**Kick-off: drum lifting gripper**

Our customer supplies drum-handling equipment and workshop cranes to machine builders and filling plants, under its own label. It needs a gripper that hangs under a crane hook and lifts one closed, upright drum by its top rim. Today its users sling drums with rope, and drums get dropped. Plan for 600 a year. This is a cheap catalogue item, so cost matters a great deal.

**Load.** Rated load is 350 kg. EN 13155 applies: nothing may take a permanent set at twice the rated load.

**Drums.** Both types, without tools or adjustment:
- 200 litre tight-head steel drum to ISO 15750-2: wall 574 mm across, seam 585 mm across and 10 mm high.
- 220 litre plastic drum: rim ring about 580 mm across, 20 to 25 mm high, standing 12 mm out from the wall.

**Crane.** A 1 tonne swivel hook with a safety latch. Its section at the saddle is 29 mm deep and 20 mm wide, and the bowl's inside radius is 18 mm. The collar, 36 mm across, starts 78 mm above the bottom of the saddle. There is no power or air at the hook.

**Size and mass.** Headroom is short: from the underside of the steel drum's seam to the top of the gripper, at most 400 mm when carrying. One person hangs it up and takes it down all day, so at most 5.5 kg.

**Use.** One person attaches and releases it by hand, with no more than 20 N at any moving part. It must not let go while the drum hangs, and the drum must stay upright. Expect knocks, damp floors and no regular maintenance beyond a look before each lift.

**Marking.** The rated load and serial number must be readable while it hangs on the hook.

It ships assembled and ready to hook on. Processes and suppliers are open.

## Design

**What the drum asks of a claw**

The rated load is 350 × 9.81 = 3434 N. EN 13155 wants everything elastic at twice that, so S355 steel, with a yield of 355 MPa, may see 177 MPa at the rated load.

The steel drum is the harder one to hold. Its seam stands only (585 − 574) / 2 = 5.5 mm out from the wall. Whatever carries it must lie close against the wall and stay there without power.

**Weight that makes its own grip**

A screw clamp or a latch would hold, but the user must set it for each drum and can forget to. Hooks on chains need no setting, but a slack chain does not hold its hook against the wall while the user places the next one. I choose rigid arms hinged to a central head. They fall against the wall by their own weight, and the drum's weight then pulls them in.

The slope decides the grip. The pivots lie 63.6 mm from the centre and the lips 334.5 mm from the pivots, so the line between them stands 42° from the vertical on a steel drum. With three arms each lip carries 3434 / 3 = 1145 N and presses inward with 1145 × tan 42° = 1.03 kN. Pivots at a radius of 200 mm and the same height would leave only 0.40 kN, and need a larger head.

**Three arms**

Two arms would carry half as much again each and let the drum swing about the line between them. A fourth adds about 1.1 kg, which takes the gripper past 5.5 kg, and four stiff arms do not share the load surely. Three always find the rim. Each pulls on the head with 1145 / cos 42° = 1.54 kN.

**A chain link for a hinge**

A fork with a pin would guide each arm sideways, but costs three more pins with bores and retainers. Instead, each arm ends in a loop of 8 mm round bar that passes through an eye in the head's plate. There is nothing to undo or lose. The price is that a slack arm can also turn sideways, and the user has to space the claws. That is still open: forks and pins must replace the loops, as the check below says.

The loop is a pointed gable, with bends of 40°, 100° and 40° at a centre-line radius of 13 mm. A plain U round the 30 mm tube needs a radius of 19.2 mm. With the pull on one point, a rough ring sum, pull × radius / π, gives it 9.4 N m, or 187 MPa in 8 mm bar, which is too much. I estimate 138 MPa in the gable when it bears on both edges of its countersunk seat, and 175 MPa if all the pull falls on one point. Both are to be tested.

**Head and hook**

The plate is 6 mm thick and 142 mm across. Each 16 mm eye leaves a bridge of 12 mm to a flat on the rim, or 9 mm at the top of its countersink. Without the flat, the rim's corner would foul the inside of the loop when the arm hangs plumb. I estimate up to 150 MPa in the plate.

Two 6 mm cheeks stand 40 mm apart and hold a 20 mm pin, 76 mm above the plate. The 20 mm wide hook fits between them, and the 66 mm under the pin takes its 29 mm depth. With the hook in the middle, the pin bends with 3434 × 46 / 4 = 39.5 N m, which is 50 MPa.

**Arm, foot and claw**

The arm is a 30 mm square tube with a 4 mm wall. About 72 N m at its lower end gives 72 000 / 2900 = 25 MPa, so the wall is heavier than stress requires.

A flat foot is welded across the tube's mitred end and carries the claw. The pull passes 36.3 mm from the middle of the foot's thickness at the tube's heel: 1.54 kN × 36.3 mm = 56 N m. At 30 × 8.5 mm, bending and tension together reach 158 MPa. At 8 mm thick they would use up the whole 177 MPa.

The claw stands 10 mm in from the foot, is 6 mm thick, and is hollowed to the wall's radius of 287 mm. In use it tips up by about 9°. Its lower edge slides on the wall while its upper edge reaches 4.5 mm under the seam. The throat between ledge and tube is 29 mm along the foot, for a plastic ring of up to 25 mm.

**Made without dies**

At 600 a year, dies for forged or cast arms have little to pay them back. Plate, cheeks, caps and claws are laser cut from S355. The plate's eyes and the cheeks' bores are then drilled, since they bear on moving steel. The foot is cut from 10 mm plate and milled in one set-up, which leaves a 1.5 mm spigot above its 8.5 mm. Tubes are sawn, and loops are bent cold round one former. Tabs, spigots and tenons place the pieces for welding.

The steel is powder coated after welding, at about 80 microns. Each closed tube has a 3 mm vent for welding and stoving. The pin is turned from C45 and zinc plated. The washer (ISO 7089) and split pin (ISO 1234) are bought. There are no cables or hoses.

**Setting three arms to one rim**

1. Weld the cheeks to the plate.
2. Hang the loops in the plate while they are still open.
3. Weld foot, claw, tube and cap into an arm.
4. Slide each arm between its loop's legs, set all three claws on a ring the size of a rim, and weld the legs. This sliding joint takes up the errors of bending and sawing, so that all three claws bear.
5. Coat, free the joints and apply the two labels to the front cheek.
6. Fit the pin, washer and split pin, and proof load.

Only the pin, its washer and split pin, and the labels can be replaced in service. A worn loop or eye means a new gripper.

**Check against the brief**

- **350 kg, elastic at twice that:** to be tested at 700 kg. The foot has 158 MPa of the allowed 177; a point-loaded loop has about 175, almost no margin, and 0.3 mm of wear takes it to 175 × (8 / 7.7)³ = 196, which is over the allowance. The forks and pins must allow for wear. EN 13155 also forbids release at three times the load: 1050 kg, to be tested too.
- **Steel drum:** the fit is met, with 4.5 mm under the seam. The seam's outer corner is rounded, so the hold is to be tested under load.
- **Plastic drum:** to be tested. The ring fits the throat, but the weld beads in its corners take some of the room. They leave 5.4 mm of the ledge free; the ring's hold on that must be worked out first.
- **Hook:** met, with 10 mm free on each side and 68 − 24 = 44 mm between cheeks and collar. The gripper ships with its pin in, ready to hook on.
- **Height:** met, at 350 mm against 400.
- **Mass:** to be checked with the forks and the catch named below. It is about 4.93 kg as drawn against 5.5, so forks, pins and catch may together weigh at most 0.57 kg more than the loops, less what the weld beads and the coat add.
- **Hand force, one person:** the force is met, use by one person is missed. With the tube level, an arm of 1.1 kg needs about 11 N × 0.185 m = 2 N m, or 6 N at the claw. But one person can't keep all three arms spread while the crane rises: they fall back, and two hands don't hold three. So a catch must be added; the model has none.
- **No release, drum upright:** missed if the claws are badly spaced. With two claws each about 30° off, away from each other, those two arms may carry everything, and a loop loaded on one point then sees about 175 × 1.5 = 262 MPa: over the allowance, under yield. Further off I expect the drum to tip. The instructions must ask for even spacing and a check before each lift. This is the main price of the simple hinge. It is too high, since an instruction holds no claw in its place: before release, each loop must give way to a fork and pin that let the arm swing only straight in and out, 120° from its neighbours. Still to be worked out are how the forks sit on the plate and carry twice the rated load, how the pins are held, how far each arm can then swing, and how the arms are set to one rim without the loops' sliding legs. The model still has the loops, not the forks and pins.
- **Damp and knocks:** to be tested. The coat will wear off where the loops ride, so those seats need looking at.
- **Marking:** to be tested. Both labels lie on the front cheek, clear of the pin's head, but their lettering is still to be laid out.
- **Cost:** not costed. Parts, welding and coating must be priced at 600 a year, forks and catch included, before release.

design.py (build123d, millimetres) builds the pieces and their assembly, and ends with product, the parts list, where each made piece names the folder of its shop programs. Its other words: bodies: what moves as one, the first standing still; joins: how the copies of a body hold; joints: a tree, each at 0 in the pose drawn; after: joints that move first; holds_by: the pair that keeps a setting, or hand, or load; stops: copies that meet at the end of a range; order: each copy with the way it comes from, and how far; show: about six seconds of the product at work; stands: false if it is held, hung or bolted down; mounted: what a wall, door or bench holds; set: formed after fitting; comes_out: pulls right out; slack: loose by nature, but captive; prop: only held or worked on; carries: the load of its use; yearly: how many are made in a year; spec: the ratings, loads, sizes and flows of such a product; turn: leaves its place by turning; tools: tool points with their payload.

FILE: design.py
"""Three-arm drum gripper, 350 kg: a crane attachment that lifts one upright drum by its top rim.

Three rigid arms hang on round-bar loops from a centre plate. Their pivots lie far inside the rim
and above it, so the drum's weight pulls each claw inward under the rolled seam. All axes are
passive: there is no drive, cable, board or sensor."""

from math import acos, asin, atan2, cos, degrees, hypot, radians, sin, sqrt, tan

from build123d import *


RATED_KG = 350
RATED_N = round(RATED_KG * 9.81)  # the drum with its filling
OWN_GRAMS = 4930
# Twice the rated load must leave all elastic, so S355 is allowed 177 MPa at the rated load, half its yield.
SEAT_GAP = 0.05  # between two faces that only bear on each other
JOINT_PLAY = 0.6  # between a spigot or tenon and its seat, before welding
LEAD = 0.5  # their lead-in

# The load: a 200 litre tight-head steel drum, ISO 15750-2
DRUM_H = 880  # the lower half mirrors the upper
DRUM_WALL_R = 287
DRUM_SHEET = 1
SEAM_D, SEAM_H, SEAM_W, SEAM_CORNER = 585, 10, 8, 2
LID_DEPTH = 15
GROOVES, GROOVE_W, GROOVE_DEPTH = (157, 198, 239), 26, 3  # measured from either end
HOOP_AT, HOOP_W, HOOP_RISE = 308, 44, 6
BUNG_R, BUNG_TURN, BUNG_RIM = 218, 20, 5
BUNGS = ((66, 11), (30, 9))  # diameter and height of the G 2 and the G 3/4 closure

# Centre plate
PLATE_D = 142
PLATE_T = 6  # 150 MPa at most beside the cheeks and in the bridges, at the rated load
ARMS = 3
EYE_D = 16  # the holes that the loops hang in
EYE_SEAT = 3  # a deep countersink: the loop's tip bend lies on both its edges, 4.2 apart
FLAT_R = 68  # a flat on the rim outside each eye, so that the tip bend swings round the bridge
BRIDGE = 12  # metal between an eye and its flat
EYE_R = FLAT_R - BRIDGE - EYE_D / 2

# Cheeks
CHEEK_T = 6
CHEEK_H = 100
CHEEK_BASE = 92
CHEEK_TOP = 38
CHEEK_SHOULDER = 22  # height at which the sides begin to slope
CHEEK_CORNER = 3
CHEEK_GAP = 40  # takes a latched hook of 1 t
CHEEK_FACE = CHEEK_GAP / 2 + CHEEK_T
TAB_W, TAB_H = 30, 5  # a tab puts each cheek in its place for welding
TAB_PLAY = 0.7  # takes 0.3 on the plate's thickness and 0.3 on the cut slot
PIN_HEIGHT = 76
PIN_BORE = 20.5  # 0.5 of play on the pin
BORE_CHAMFER = 0.8  # leads the pin in and clears its fillet

# Lifting pin, washer and split pin
PIN_D = 20
PIN_HEAD_D = 25
PIN_HEAD_H = 7
PIN_HEAD_CHAMFER = 0.5
PIN_FILLET = 0.8  # under the head
PIN_LEAD = 1  # chamfer on the tip
PIN_END_PLAY = 1  # takes 0.3 on the cheeks' outer faces, which the jig sets, 0.25 of coat, 0.3 on the washer and 0.1 on the hole
PIN_TAIL = 8  # beyond the cross hole
WASHER_BORE, WASHER_D, WASHER_T = 21, 37, 3  # ISO 7089, size 20
SPLIT_HOLE = 5  # as ISO 2341 has it in a pin of 20, for a split pin ISO 1234 5 x 32
SPLIT_D, SPLIT_EYE_D, SPLIT_L, SPLIT_SLIT = 4.6, 9.2, 32, 0.1
SPLIT_GRIP, SPLIT_BEND_R, SPLIT_SPREAD = 18.2, 4.5, 100  # straight length in the hole; the legs are bent back beyond it
WASHER_AT = 2 * CHEEK_FACE + PIN_END_PLAY / 2
SPLIT_AT = 2 * CHEEK_FACE + PIN_END_PLAY + WASHER_T + SPLIT_HOLE / 2
PIN_L = SPLIT_AT + PIN_TAIL

# Labels on the front cheek
LABEL_T = 0.2
LABEL_CORNER = 1
SERIAL_W, SERIAL_H, SERIAL_Z = 27, 10, 56
RATING_W, RATING_H, RATING_Z = 68, 36, 29

# Arm. Its frame has the pivot at the origin, x down the tube, y along the hinge and z to the outside.
TUBE = 30
TUBE_WALL = 4
TUBE_CORNER = 5
TUBE_BORE = TUBE - 2 * TUBE_WALL
# The tube is a hot-finished hollow section to EN 10210-2. Its bore is drawn concentric with the outside
BORE_CORNER = TUBE_WALL  # the standard's inside corner, which the cap and the foot's spigot must clear
TUBE_X = 32  # from the pivot to the tube's upper end
TUBE_L = 272  # on the short, upper side
MITRE = 30
VENT_D, VENT_AT = 3, 262  # lets the closed tube breathe in welding and stoving
NOTCH_D, NOTCH_AT = 10, 3.6  # a cross hole that breaks out of the tube's end, under the loop's legs

CAP_T = 6
CAP_W, CAP_CORNER = TUBE_BORE - JOINT_PLAY, BORE_CORNER - JOINT_PLAY / 2  # it sits in the bore
EAR_W, EAR_RISE = 6.5, 1.2  # two ears stop it in the notches, and stand out to cradle the loop's legs
CAP_X = TUBE_X + NOTCH_AT + sqrt(NOTCH_D**2 - EAR_W**2) / 2 - CAP_T

# The pointed gable keeps the bending low. On both edges of its seat the tip bend has 5.6 N m and 138 MPa inside, and 163 when it has
# bedded in and lost 0.3 by wear. With the whole pull on one point it has 175, which is 350 at twice the rated load. The legs have 135.
LOOP_D = 8
LOOP_R = 13  # centre line, the same in all three bends
LOOP_BEND = 40  # each side bend
LOOP_LAP = 32  # welded length of each leg
LOOP_CHAMFER = 1  # leads the tube in between the legs
LOOP_PLAY = 0.15  # room for the powder coat where the loop rides on the plate
LOOP_FIT = 0.4  # half of what tube and loop may stray; the open legs spring by the rest at 50 N, and are clamped for welding
LOOP_HALF = (TUBE + LOOP_FIT + LOOP_D) / 2
LOOP_END = TUBE_X + LOOP_LAP
LOOP_SLANT = (LOOP_HALF - LOOP_R) / sin(radians(LOOP_BEND))
LOOP_LEG = LOOP_END - LOOP_SLANT * cos(radians(LOOP_BEND))
LOOP_STEPS = ((LOOP_BEND, LOOP_SLANT), (180 - 2 * LOOP_BEND, LOOP_SLANT), (LOOP_BEND, LOOP_LEG))  # each bend and the straight after it

FOOT_W = TUBE
FOOT_T = 8.5  # 56 N m and 158 MPa at the tube's heel, without the help of the fillet there; milled from plate of 10
FOOT_L = 75
FOOT_CORNER = 1
NOSE_L, NOSE_POINT, NOSE_R = 8, 45, 6  # the pointed nose below the foot: its length, each flank and its tip
# The throat under the tube is 29 and takes a rim up to 31 high; a plastic drum's L-ring is 20 to 25 high and stands 12 out
LEDGE = 64  # from the top of the foot down to the face that carries the drum
BEVEL, BEVEL_L, BEVEL_OVER = 3, 28, 0.5  # weld grooves along the foot's top and sides; the cutter's point runs so far outside the edge
SPIGOT_H, SPIGOT_CORNER = 1.5, BORE_CORNER  # it enters the tube's slanted bore
SPIGOT_W = TUBE_BORE - JOINT_PLAY
SPIGOT_L = TUBE_BORE / cos(radians(MITRE)) - (SPIGOT_H - LEAD) * tan(radians(MITRE)) - JOINT_PLAY
SPIGOT_AT = TUBE_WALL / cos(radians(MITRE)) + (JOINT_PLAY + SPIGOT_L) / 2

CLAW_W = FOOT_W
CLAW_T = 6  # 13 N m and 72 MPa at its root
CLAW_L = 10  # how far the lip stands in from the foot
CLAW_CORNER = 1
CLAW_HOLLOW = (CLAW_W / 2) ** 2 / (2 * DRUM_WALL_R)  # the lip lies on the drum's wall over its whole width
TENON_W, TENON_L = 14, 3  # it sits in the foot's mortise
MORTISE_W, MORTISE_SPAN, MORTISE_DEPTH = CLAW_T + JOINT_PLAY, TENON_W - 2, TENON_L + 0.5  # span: between the centres of its round ends
MORTISE_LEAD = 0.3
MORTISE_AT = LEDGE + CLAW_T / 2

# The crane's swivel hook, 1 t, about the centre of the pin in its saddle
HOOK_BOWL_R, HOOK_BOWL_SWEEP = 18, 140
HOOK_DEPTH, HOOK_WIDTH = 29, 20
HOOK_BACK = ((30, 24, 26, 30, 20), (18, 40, 45, 29, 20), (5, 51, 30, 24, 19), (0, 61, 0, 18, 18))  # x, z, tilt, depth, width
HOOK_TIP = ((-29, 2, -170, 21, 18), (-32, 17, -168, 17, 15), (-35, 28, -166, 13, 11), (-36, 32, -166, 7, 6))
HOOK_SHANK_D, HOOK_SHANK_Z = 20, 58
LATCH_PATH, LATCH_T, LATCH_W = ((-5, 57), (-20, 40), (-26, 14)), 6, 11  # shut, and in one with the hook
SWIVEL_D, SWIVEL_H, SWIVEL_Z, SWIVEL_EDGE = 36, 30, 68, 1
SWIVEL_RINGS = (5, 9, 13)
SWIVEL_NUT_D, SWIVEL_NUT_H, SWIVEL_PLAY = 28, 10, 0.1

# Working pose. The arms lie at the slope that brings each lip against the drum's wall, under its seam.
HEAD_TURN = 30
PIVOT_DROP = EYE_SEAT / 2 + sqrt((LOOP_R - LOOP_D / 2 - LOOP_PLAY) ** 2 / 2 - EYE_SEAT**2 / 4)  # the tip bend sits on both edges of its seat
PIVOT_R = FLAT_R - BRIDGE + PIVOT_DROP
FOOT_AT = Pos(TUBE_X + TUBE_L, 0, TUBE / 2) * Rot(0, 90 - MITRE, 0) * Rot(180, 0, 0)
CLAW_AT = FOOT_AT * Pos(LEDGE, 0, 0) * Rot(0, -90, 0)
LIP_AT = CLAW_AT * Pos(CLAW_L - CLAW_HOLLOW, 0, -CLAW_T)  # the lower edge slides on the wall; the upper one then reaches 4.5 under the seam
LIP_REACH = hypot(LIP_AT.position.X, LIP_AT.position.Z)
LIP_ANGLE = degrees(asin((DRUM_WALL_R + SEAT_GAP - PIVOT_R) / LIP_REACH))  # pivot to lip, from the vertical
ARM_SLOPE = 90 - LIP_ANGLE + degrees(atan2(LIP_AT.position.Z, LIP_AT.position.X))  # the tube, below the horizontal
LIP_Z = DRUM_H - SEAM_H - SEAT_GAP
PLATE_Z = LIP_Z - (Rot(0, ARM_SLOPE, 0) * CLAW_AT * Pos(CLAW_L, 0, 0)).position.Z + PIVOT_DROP

HEAD_AT = Pos(0, 0, PLATE_Z) * Rot(0, 0, HEAD_TURN)
HOOK_AT = HEAD_AT * Pos(0, 0, PIN_HEIGHT)
PIN_AT = HOOK_AT * Pos(0, -CHEEK_FACE, 0) * Rot(-90, 0, 0)
FRONT_AT = HEAD_AT * Pos(0, -CHEEK_FACE, 0) * Rot(90, 0, 0)
ARM_AT = [HEAD_AT * Rot(0, 0, (k - 1) * 360 / ARMS) * Pos(PIVOT_R, 0, -PIVOT_DROP) * Rot(0, ARM_SLOPE, 0) for k in range(ARMS)]

# Travel, from the working pose
ARM_FOLDS = 66  # one arm alone, inward, until its loop meets the plate
ARM_RISES = {1: 133, 2: 129, 3: 133}  # outward and over the top, until the loop meets the plate or the tube meets the hook
HEAD_ROCKS = [-121, 129]  # until a loop or the plate meets the hook's swivel
ARM_HANGS = 90 - ARM_SLOPE  # inward, the tube plumb; all three can hang so at once
ARM_OPENS = 25  # spread by hand for use: the lips then stand on a circle of 740
ARM_CLEARS = 2  # the lips pass the seam
LOWERED = 15  # the crane goes down so far to unhook the lips
LANDED = 39  # the opened arms lie on the rim
LIFTED_OFF = 150  # the hanging arms clear the drum

UPRIGHT = (Align.CENTER, Align.CENTER, Align.MIN)


def make_centre_plate():
    """Round plate with a countersunk eye and a flat for each loop and a slot for each cheek; its top face is z = 0."""
    with BuildPart() as plate:
        with BuildSketch():
            Circle(PLATE_D / 2)
            RegularPolygon(FLAT_R, ARMS, major_radius=False, rotation=180 / ARMS, mode=Mode.INTERSECT)
            with PolarLocations(EYE_R, ARMS):
                Circle(EYE_D / 2, mode=Mode.SUBTRACT)
            with GridLocations(0, CHEEK_GAP + CHEEK_T, 1, 2):
                Rectangle(TAB_W + TAB_PLAY, CHEEK_T + TAB_PLAY, mode=Mode.SUBTRACT)
        extrude(amount=-PLATE_T)
        chamfer([edge for edge in plate.edges().group_by(Axis.Z)[-1].filter_by(GeomType.CIRCLE) if edge.radius < EYE_D], EYE_SEAT)
    return plate.part


def make_cheek():
    """Upright lug for the lifting pin; it stands on its edge y = 0."""
    with BuildPart() as cheek:
        with BuildSketch() as outline:
            Polygon((0, 0), (CHEEK_BASE / 2, 0), (CHEEK_BASE / 2, CHEEK_SHOULDER), (CHEEK_TOP / 2, CHEEK_H), (0, CHEEK_H), align=None)
            mirror(about=Plane.YZ)
            fillet(outline.vertices().filter_by_position(Axis.Y, CHEEK_SHOULDER, CHEEK_H), CHEEK_CORNER)
            Rectangle(TAB_W, TAB_H, align=(Align.CENTER, Align.MAX))
        extrude(amount=CHEEK_T)
        with Locations((0, PIN_HEIGHT)):
            Hole(PIN_BORE / 2)
        chamfer(cheek.edges(Select.LAST).filter_by(GeomType.CIRCLE), BORE_CHAMFER)
    return cheek.part


def make_lifting_pin():
    """Headed pin that lies in the crane hook; the face under its head is z = 0."""
    with BuildPart() as pin:
        with BuildSketch():
            Circle(PIN_HEAD_D / 2)
        extrude(amount=-PIN_HEAD_H)
        chamfer(pin.edges().filter_by(GeomType.CIRCLE), PIN_HEAD_CHAMFER)
        Cylinder(PIN_D / 2, PIN_L, align=UPRIGHT)
        root, tip = pin.edges().filter_by(GeomType.CIRCLE).group_by(SortBy.RADIUS)[0].sort_by(Axis.Z)
        fillet(root, PIN_FILLET)
        chamfer(tip, PIN_LEAD)
        with Locations(Plane.XZ * Pos(0, SPLIT_AT)):
            Hole(SPLIT_HOLE / 2)
    return pin.part


def make_loop():
    """Gabled eye of round bar; the centre of its tip bend is the arm's pivot."""
    with BuildPart() as loop:
        with BuildLine(Plane.XZ) as path:
            straight = Line((LOOP_END, LOOP_HALF), (LOOP_END - LOOP_LEG, LOOP_HALF))
            for angle, length in LOOP_STEPS:
                bend = JernArc(straight @ 1, straight % 1, LOOP_R, angle)
                straight = PolarLine(bend @ 1, length, direction=bend % 1)
        with BuildSketch(Plane(path.line @ 0, z_dir=path.line % 0)):
            Circle(LOOP_D / 2)
        sweep()
        chamfer(loop.faces().filter_by(GeomType.PLANE).edges(), LOOP_CHAMFER)
    return loop.part


def make_arm_tube():
    """Square tube along x, cut square and notched for the cap at x = 0, and mitred for the foot."""
    with BuildPart() as tube:
        with BuildSketch(Plane.YZ):
            RectangleRounded(TUBE, TUBE, TUBE_CORNER)
            RectangleRounded(TUBE_BORE, TUBE_BORE, TUBE_CORNER - TUBE_WALL, mode=Mode.SUBTRACT)
        extrude(amount=TUBE_L + TUBE)
        split(bisect_by=Plane(Pos(TUBE_L, 0, TUBE / 2) * Rot(0, 90 - MITRE, 0)), keep=Keep.BOTTOM)
        with Locations(Plane((VENT_AT, 0, -TUBE / 2), z_dir=(0, 0, -1))):
            Hole(VENT_D / 2, depth=TUBE / 2)
        with Locations((NOTCH_AT, 0, 0)):
            Hole(NOTCH_D / 2)
    return tube.part


def make_tube_cap():
    """Plugs the upper end of the tube; its ears keep the loop's legs in the middle of the tube's faces."""
    with BuildPart() as cap:
        with BuildSketch():
            RectangleRounded(CAP_W, CAP_W, CAP_CORNER)
            Rectangle(TUBE + 2 * EAR_RISE, EAR_W)
            with GridLocations(2 * LOOP_HALF, 0, 2, 1):
                Circle((LOOP_D + LOOP_FIT) / 2, mode=Mode.SUBTRACT)
        extrude(amount=CAP_T)
    return cap.part


def make_foot():
    """Flat leg along x. Its inner face z = 0 lies on the tube's mitre, and has the spigot, the weld grooves and the claw's mortise."""
    apex = FOOT_L + NOSE_L + NOSE_R * (1 / sin(radians(NOSE_POINT)) - 1)
    nose_root = (apex - FOOT_L) * tan(radians(NOSE_POINT))
    groove = BEVEL + BEVEL_OVER
    with BuildPart() as foot:
        with BuildSketch() as outline:
            Polygon((0, 0), (apex, 0), (FOOT_L, nose_root), (FOOT_L, FOOT_W / 2), (0, FOOT_W / 2), align=None)
            mirror(about=Plane.XZ)
            fillet(outline.vertices().sort_by(Axis.X)[-1], NOSE_R)
            fillet([v for v in outline.vertices() if abs(v.Y) > nose_root + FOOT_CORNER], FOOT_CORNER)
        extrude(amount=-FOOT_T)
        with BuildSketch():
            with Locations((0, FOOT_W / 2 + BEVEL_OVER), (0, -FOOT_W / 2 - BEVEL_OVER)):
                SlotCenterToCenter(2 * BEVEL_L, 2 * groove)
        extrude(amount=-(BEVEL + BEVEL_OVER / 2), taper=45, mode=Mode.SUBTRACT)
        with BuildSketch(Plane.XZ):
            Polygon((0, 0), (0, -BEVEL), (BEVEL, 0), align=None)
        extrude(amount=FOOT_W / 2, both=True, mode=Mode.SUBTRACT)
        with BuildSketch():
            with Locations((MORTISE_AT, 0)):
                SlotCenterToCenter(MORTISE_SPAN, MORTISE_W, rotation=90)
        extrude(amount=-MORTISE_DEPTH, mode=Mode.SUBTRACT)
        chamfer(foot.faces().filter_by(Axis.Z).sort_by(Axis.Z)[-1].inner_wires().edges(), MORTISE_LEAD)
        with BuildSketch():
            with Locations((SPIGOT_AT, 0)):
                RectangleRounded(SPIGOT_L, SPIGOT_W, SPIGOT_CORNER)
        extrude(amount=SPIGOT_H)
        chamfer(foot.edges().group_by(Axis.Z)[-1], LEAD)
    return foot.part


def make_claw():
    """Lip plate. Its face z = 0 is the ledge under the drum's seam, its shoulders x = 0 lie on the foot, and its edge is hollowed to the drum's wall."""
    with BuildPart() as claw:
        with BuildSketch() as outline:
            Rectangle(CLAW_L, CLAW_W, align=(Align.MIN, Align.CENTER))
            fillet(outline.vertices().group_by(Axis.X)[-1], CLAW_CORNER)
            Rectangle(TENON_L, TENON_W, align=(Align.MAX, Align.CENTER))
            chamfer(outline.vertices().group_by(Axis.X)[0], LEAD)
            with Locations((CLAW_L - CLAW_HOLLOW + DRUM_WALL_R, 0)):
                Circle(DRUM_WALL_R, mode=Mode.SUBTRACT)
        extrude(amount=-CLAW_T)
    return claw.part


def label(width, height):
    """Self-adhesive film, left blank."""
    with BuildPart() as film:
        with BuildSketch():
            RectangleRounded(width, height, LABEL_CORNER)
        extrude(amount=LABEL_T)
    return film.part


def make_serial_label():
    return label(SERIAL_W, SERIAL_H)


def make_rating_label():
    return label(RATING_W, RATING_H)


def make_washer():
    with BuildPart() as washer:
        with BuildSketch():
            Circle(WASHER_D / 2)
            Circle(WASHER_BORE / 2, mode=Mode.SUBTRACT)
        extrude(amount=WASHER_T)
    return washer.part


def make_split_pin():
    """Folded half-round wire along z through the middle of the lifting pin, with its legs spread."""
    half_slit, eye_r = SPLIT_SLIT / 2, (SPLIT_EYE_D - SPLIT_D + SPLIT_SLIT) / 2
    neck = degrees(acos((SPLIT_BEND_R + half_slit) / (SPLIT_BEND_R + eye_r)))
    leg = SPLIT_L - SPLIT_GRIP - SPLIT_BEND_R * radians(SPLIT_SPREAD)
    with BuildPart() as split_pin:
        with BuildLine(Plane.XZ):
            shank = Line((half_slit, -SPLIT_GRIP / 2), (half_slit, SPLIT_GRIP / 2))
            flare = JernArc(shank @ 1, shank % 1, SPLIT_BEND_R, -neck)
            JernArc(flare @ 1, flare % 1, eye_r, 90 + neck)
            spread = JernArc(shank @ 0, -(shank % 0), SPLIT_BEND_R, SPLIT_SPREAD)
            PolarLine(spread @ 1, leg, direction=spread % 1)
        with BuildSketch(Pos(half_slit, 0, 0) * Plane.XY):
            Circle(SPLIT_D / 2 - half_slit)
            split(bisect_by=Plane.YZ)
        sweep()
        mirror(about=Plane.YZ)
    return split_pin.part


def hook_section(x, z, tilt):
    """A plane across the hook's spine."""
    return Plane(Pos(x, 0, z) * Rot(0, -tilt, 0))


def make_crane_hook():
    """The crane's forged hook: bowl, back, tip, latch, and the shank with its nut."""
    centre = HOOK_BOWL_R - PIN_D / 2 - SEAT_GAP
    spine = HOOK_BOWL_R + HOOK_DEPTH / 2
    nut_z = SWIVEL_Z + SWIVEL_H / 2
    bowl_ends = [(spine * cos(radians(a)), centre + spine * sin(radians(a)), a, HOOK_DEPTH, HOOK_WIDTH) for a in (0, -HOOK_BOWL_SWEEP)]
    with BuildPart() as hook:
        with BuildSketch(hook_section(spine, centre, 0)):
            Ellipse(HOOK_DEPTH / 2, HOOK_WIDTH / 2)
        revolve(axis=Axis((0, 0, centre), (0, 1, 0)), revolution_arc=HOOK_BOWL_SWEEP)
        for first, rows in zip(bowl_ends, (HOOK_BACK, HOOK_TIP)):
            for x, z, tilt, depth, width in (first, *rows):
                with BuildSketch(hook_section(x, z, tilt)):
                    Ellipse(depth / 2, width / 2)
            loft()
        with BuildSketch(Plane.XZ):
            with BuildLine():
                ThreePointArc(*LATCH_PATH)
            trace(line_width=LATCH_T)
        extrude(amount=LATCH_W / 2, both=True)
        with Locations((0, 0, HOOK_SHANK_Z)):
            Cylinder(HOOK_SHANK_D / 2, nut_z - HOOK_SHANK_Z, align=UPRIGHT)
        with Locations((0, 0, nut_z)):
            Cylinder(SWIVEL_NUT_D / 2, SWIVEL_NUT_H)
    return hook.part


def make_hook_swivel():
    """The collar in which the crane's hook turns."""
    with BuildPart() as swivel:
        Cylinder(SWIVEL_D / 2, SWIVEL_H, align=UPRIGHT)
        chamfer(swivel.edges().filter_by(GeomType.CIRCLE), SWIVEL_EDGE)
        with Locations(*[(0, 0, z) for z in SWIVEL_RINGS]):
            Torus(SWIVEL_D / 2, SWIVEL_EDGE / 2, mode=Mode.SUBTRACT)
        Cylinder(HOOK_SHANK_D / 2 + SWIVEL_PLAY, SWIVEL_H / 2, align=UPRIGHT, mode=Mode.SUBTRACT)
        with Locations((0, 0, SWIVEL_H / 2)):
            Cylinder(SWIVEL_NUT_D / 2 + SWIVEL_PLAY, SWIVEL_NUT_H + SWIVEL_PLAY, mode=Mode.SUBTRACT)
    return swivel.part


def make_drum():
    """Closed steel drum with rolled seams, grooves, rolling hoops and two bungs."""
    waves = [(at, GROOVE_W, -GROOVE_DEPTH) for at in GROOVES] + [(HOOP_AT, HOOP_W, HOOP_RISE)]
    with BuildPart() as drum:
        with BuildSketch(Plane.XZ):
            for inset, mode in ((0, Mode.ADD), (DRUM_SHEET, Mode.SUBTRACT)):
                r, z = DRUM_WALL_R - inset, LID_DEPTH + inset
                with BuildLine():
                    Polyline((r, DRUM_H / 2), (0, DRUM_H / 2), (0, z), (r, z))
                    for at, width, rise in waves:
                        Line((r, z), (r, at - width / 2))
                        z = at + width / 2
                        ThreePointArc((r, at - width / 2), (r + rise, at), (r, z))
                    Line((r, z), (r, DRUM_H / 2))
                make_face(mode=mode)
            with Locations((DRUM_WALL_R, SEAM_H / 2)):
                Rectangle(2 * DRUM_SHEET, LID_DEPTH - SEAM_H / 2, align=(Align.MAX, Align.MIN))
            with Locations((SEAM_D / 2, 0)):
                RectangleRounded(SEAM_W, SEAM_H, SEAM_CORNER, align=(Align.MAX, Align.MIN))
            mirror(about=Plane.XZ.offset(-DRUM_H / 2))
        revolve(axis=Axis.Z)
        for turn, (d, height) in zip((BUNG_TURN, BUNG_TURN + 180), BUNGS):
            with Locations(Rot(0, 0, turn) * Pos(BUNG_R, 0, DRUM_H - LID_DEPTH + height)):
                Cylinder(d / 2, height, align=(Align.CENTER, Align.CENTER, Align.MAX))
                Hole(d / 2 - BUNG_RIM, depth=BUNG_RIM)
    return drum.part


if __name__ == "__main__":
    cheek, loop, tube, cap, foot, claw = make_cheek(), make_loop(), make_arm_tube(), make_tube_cap(), make_foot(), make_claw()
    assembly = Compound(children=[
        HEAD_AT * make_centre_plate(),  # Centre plate-1
        *[HEAD_AT * Rot(0, 0, turn) * Pos(0, -CHEEK_GAP / 2, 0) * Rot(90, 0, 0) * cheek for turn in (0, 180)],  # Cheek
        PIN_AT * make_lifting_pin(),  # Lifting pin-1
        PIN_AT * Pos(0, 0, WASHER_AT) * make_washer(),  # Washer-1
        PIN_AT * Pos(0, 0, SPLIT_AT) * Rot(90, 0, 0) * make_split_pin(),  # Split pin-1
        FRONT_AT * Pos(0, SERIAL_Z, 0) * make_serial_label(),  # Serial label-1
        FRONT_AT * Pos(0, RATING_Z, 0) * make_rating_label(),  # Rating label-1
        *[arm * loop for arm in ARM_AT],  # Loop
        *[arm * Pos(TUBE_X, 0, 0) * tube for arm in ARM_AT],  # Arm tube
        *[arm * Pos(CAP_X, 0, 0) * Rot(0, 90, 0) * cap for arm in ARM_AT],  # Tube cap
        *[arm * FOOT_AT * foot for arm in ARM_AT],  # Foot
        *[arm * CLAW_AT * claw for arm in ARM_AT],  # Claw
        HOOK_AT * make_crane_hook(),  # Crane hook-1
        HOOK_AT * Pos(0, 0, SWIVEL_Z) * make_hook_swivel(),  # Hook swivel-1
        make_drum(),  # Drum-1
    ])


def origin(place):
    return [round(v, 3) for v in place.position]


def way(place, x=0, y=0, z=0):
    """A direction of that frame, in the product's."""
    return [round(v, 6) for v in (place * Pos(x, y, z)).position - place.position]


def arms_at(angle):
    return {f"swing {k}": angle for k in ARM}


ARM = dict(enumerate(ARM_AT, 1))
UP, DOWN, BACK, FRONT = [0, 0, 1], [0, 0, -1], way(HEAD_AT, y=1), way(HEAD_AT, y=-1)
WELDED = {"material": "structural steel S355", "finish": "#00528f paint"}  # powder coat, gentian blue RAL 5010
HOOK = {"bought": "swivel load hook 1 t with safety latch", "material": "steel", "finish": "zinc steel", "prop": True}

product = {
    "name": "Three-arm drum gripper, 350 kg",
    "yearly": 600,
    "pieces": {
        "Centre plate": {"folder": "centre_plate", **WELDED},
        "Cheek": {"folder": "cheek", **WELDED},
        "Loop": {"folder": "loop", **WELDED},
        "Arm tube": {"folder": "arm_tube", **WELDED},
        "Tube cap": {"folder": "tube_cap", **WELDED},
        "Foot": {"folder": "foot", **WELDED},
        "Claw": {"folder": "claw", **WELDED},
        "Lifting pin": {"folder": "lifting_pin", "material": "steel C45", "finish": "zinc steel"},
        "Serial label": {"folder": "serial_label", "material": "PET", "finish": "white plastic"},
        "Rating label": {"folder": "rating_label", "material": "PET", "finish": "#004c86 plastic"},
        "Washer": {"bought": "ISO7089 M20"},
        "Split pin": {"bought": "split pin ISO 1234 5x32", "material": "steel", "finish": "zinc steel", "grams": 5, "set": True},
        "Crane hook": {**HOOK, "grams": 700},
        "Hook swivel": {**HOOK, "grams": 160},
        "Drum": {"bought": "tight-head steel drum 200 l, ISO 15750-2", "material": "steel", "finish": "#ded6d2 paint", "grams": 18000, "prop": True},
    },
    "bodies": {
        "crane": ["Hook swivel-1"],
        "hook": ["Crane hook-1"],
        # The pin and its washer are captive but free to turn in the cheeks; they move with the head here
        "head": ["Centre plate-1", "Cheek-1", "Cheek-2", "Lifting pin-1", "Washer-1", "Split pin-1", "Serial label-1", "Rating label-1"],
        **{f"arm {k}": [f"{piece}-{k}" for piece in ("Loop", "Arm tube", "Tube cap", "Foot", "Claw")] for k in ARM},
        "load": ["Drum-1"],
    },
    "joins": [
        # MAG welds of throat 3; the beads are not drawn, simplified. Cheeks: a fillet on each side.
        # Knee: single-bevel welds in the foot's grooves at the top and both sides, and a fillet under the heel; 72 N m gives 30 MPa.
        # Claw: fillets of 30 above and below it; 13 N m gives 30 MPa. The upper bead leaves 5.4 of the ledge free, of which the seam takes 4.5.
        # Loop: flare welds of 32 on both sides of each leg, which also close the notches. Cap: a seal weld, clear of its cradles.
        ["Cheek-1", "Centre plate-1", "weld"],
        ["Cheek-2", "Centre plate-1", "weld"],
        *[[f"{a}-{k}", f"{b}-{k}", "weld"] for k in ARM for a, b in (("Claw", "Foot"), ("Foot", "Arm tube"), ("Tube cap", "Arm tube"), ("Loop", "Arm tube"))],
        # The labels are self-adhesive
        ["Serial label-1", "Cheek-1", "glue"],
        ["Rating label-1", "Cheek-1", "glue"],
    ],
    "joints": [
        # The crane's own axis: the gripper has no swivel
        {"name": "swivel", "type": "hinge", "on": "crane", "moves": "hook", "at": origin(HOOK_AT * Pos(0, 0, SWIVEL_Z)), "axis": UP},
        # The pin lies loose in the hook's saddle, where it also rolls and can shift 10 to each cheek; a hinge here
        {"name": "rock", "type": "hinge", "on": "hook", "moves": "head", "at": origin(HOOK_AT), "axis": BACK,
         "range": HEAD_ROCKS, "slack": True, "holds_by": "load"},
        # Each arm is spread by hand and falls back. Its loop is linked through the eye like a chain link, so a slack arm also
        # turns 45 degrees to each side, and the user spaces the three claws evenly on the rim; a hinge here
        *[{"name": f"swing {k}", "type": "hinge", "on": "head", "moves": f"arm {k}", "at": origin(arm), "axis": way(arm, y=-1),
           "range": [-ARM_FOLDS, ARM_RISES[k]], "slack": True, "holds_by": "hand", "after": {"lift off": LIFTED_OFF}} for k, arm in ARM.items()],
        {"name": "lift off", "type": "slide", "on": "head", "moves": "load", "at": [0, 0, DRUM_H], "axis": DOWN,
         "range": [-LANDED, LIFTED_OFF], "comes_out": True, "holds_by": "load", "after": arms_at(ARM_CLEARS)},
    ],
    "stops": [
        {"joint": "rock", "at": HEAD_ROCKS[0], "between": ["Loop-2", "Hook swivel-1"]},
        {"joint": "rock", "at": HEAD_ROCKS[1], "between": ["Centre plate-1", "Hook swivel-1"]},
        *[{"joint": f"swing {k}", "at": -ARM_FOLDS, "between": [f"Loop-{k}", "Centre plate-1"]} for k in ARM],
        *[{"joint": f"swing {k}", "at": ARM_RISES[k], "between": [f"Loop-{k}", "Centre plate-1"]} for k in (1, 3)],
        {"joint": "swing 2", "at": ARM_RISES[2], "between": ["Arm tube-2", "Crane hook-1"]},
        {"joint": "lift off", "at": -LANDED, "between": ["Arm tube-1", "Drum-1"]},
    ],
    "order": [
        {"put": ["Centre plate-1"]},
        {"put": ["Cheek-1", "Cheek-2"], "from": UP, "travel": 30},
        # The loops go through the plate while they are still open
        *[{"put": [f"Loop-{k}"], "turn": {"at": origin(arm), "axis": way(arm, y=1), "angle": ARM_HANGS}, "from": UP, "travel": 200} for k, arm in ARM.items()],
        # Claw, foot, tube and cap each stop in the next. The loop's legs slide in the cap's cradles, and take up what bending and
        # sawing stray: the arms are set on a steel ring the size of a drum's rim while these are welded, so that all three bear alike.
        {"put": ["Drum-1"], "from": DOWN, "travel": 100},
        *[step for k, arm in ARM.items() for step in (
            {"group": f"arm {k}", "steps": [
                {"put": [f"Foot-{k}"]},
                {"put": [f"Claw-{k}"], "from": way(arm * FOOT_AT, z=1), "travel": 30},
                {"put": [f"Arm tube-{k}"], "from": way(arm, x=-1), "travel": 60},
                {"put": [f"Tube cap-{k}"], "from": way(arm, x=-1), "travel": 30},
            ]},
            {"put": [f"@arm {k}"], "from": way(arm, x=1), "travel": 60},
        )],
        # After the powder coat
        {"put": ["Serial label-1", "Rating label-1"], "from": FRONT, "travel": 20},
        # The gripper leaves the works with its pin in, and the user hooks on under it past the latch
        {"put": ["Crane hook-1", "Hook swivel-1"], "from": UP, "travel": 100},
        {"put": ["Lifting pin-1"], "from": FRONT, "travel": 90},
        {"put": ["Washer-1"], "from": BACK, "travel": 30},
        {"put": ["Split pin-1"], "from": UP, "travel": 50},
    ],
    "show": [
        {"move": {"swivel": 30, "rock": 6}, "seconds": 0.6},
        {"move": {"swivel": -15, "rock": -6}, "seconds": 0.8},
        {"move": {"swivel": 0, "rock": 0}, "seconds": 0.4},
        {"move": {"lift off": -LOWERED}, "seconds": 0.3},
        {"move": arms_at(ARM_OPENS), "seconds": 0.6},
        {"move": {"lift off": LIFTED_OFF}, "seconds": 0.6},
        {"move": arms_at(-ARM_HANGS), "seconds": 0.8},
        {"move": arms_at(ARM_OPENS / 2), "seconds": 0.7},
        {"move": {"lift off": -LOWERED}, "seconds": 0.6},
        {"move": arms_at(0), "seconds": 0.5},
        {"move": {"lift off": 0}, "seconds": 0.4},
    ],
    # The tool point is the middle of the three lips, which carry the load; it is given on the head
    "tools": [{"on": "Centre plate-1", "at": [0, 0, LIP_Z], "payload_kg": RATED_KG}],
    "carries": [{"on": ["Drum-1"], "newtons": RATED_N}],
    "stands": False,
    "mounted": ["Hook swivel-1"],
    "spec": {
        "grams": OWN_GRAMS,
        # The seam's weight and the wall's thrust add up to a pull along the line from pivot to lip
        "loads": [{"on": f"Claw-{k}", "newtons": round(RATED_N / ARMS / cos(radians(LIP_ANGLE))), "at": origin(arm * LIP_AT),
                   "way": way(arm, *LIP_AT.position.normalized())} for k, arm in ARM.items()],
    },
}
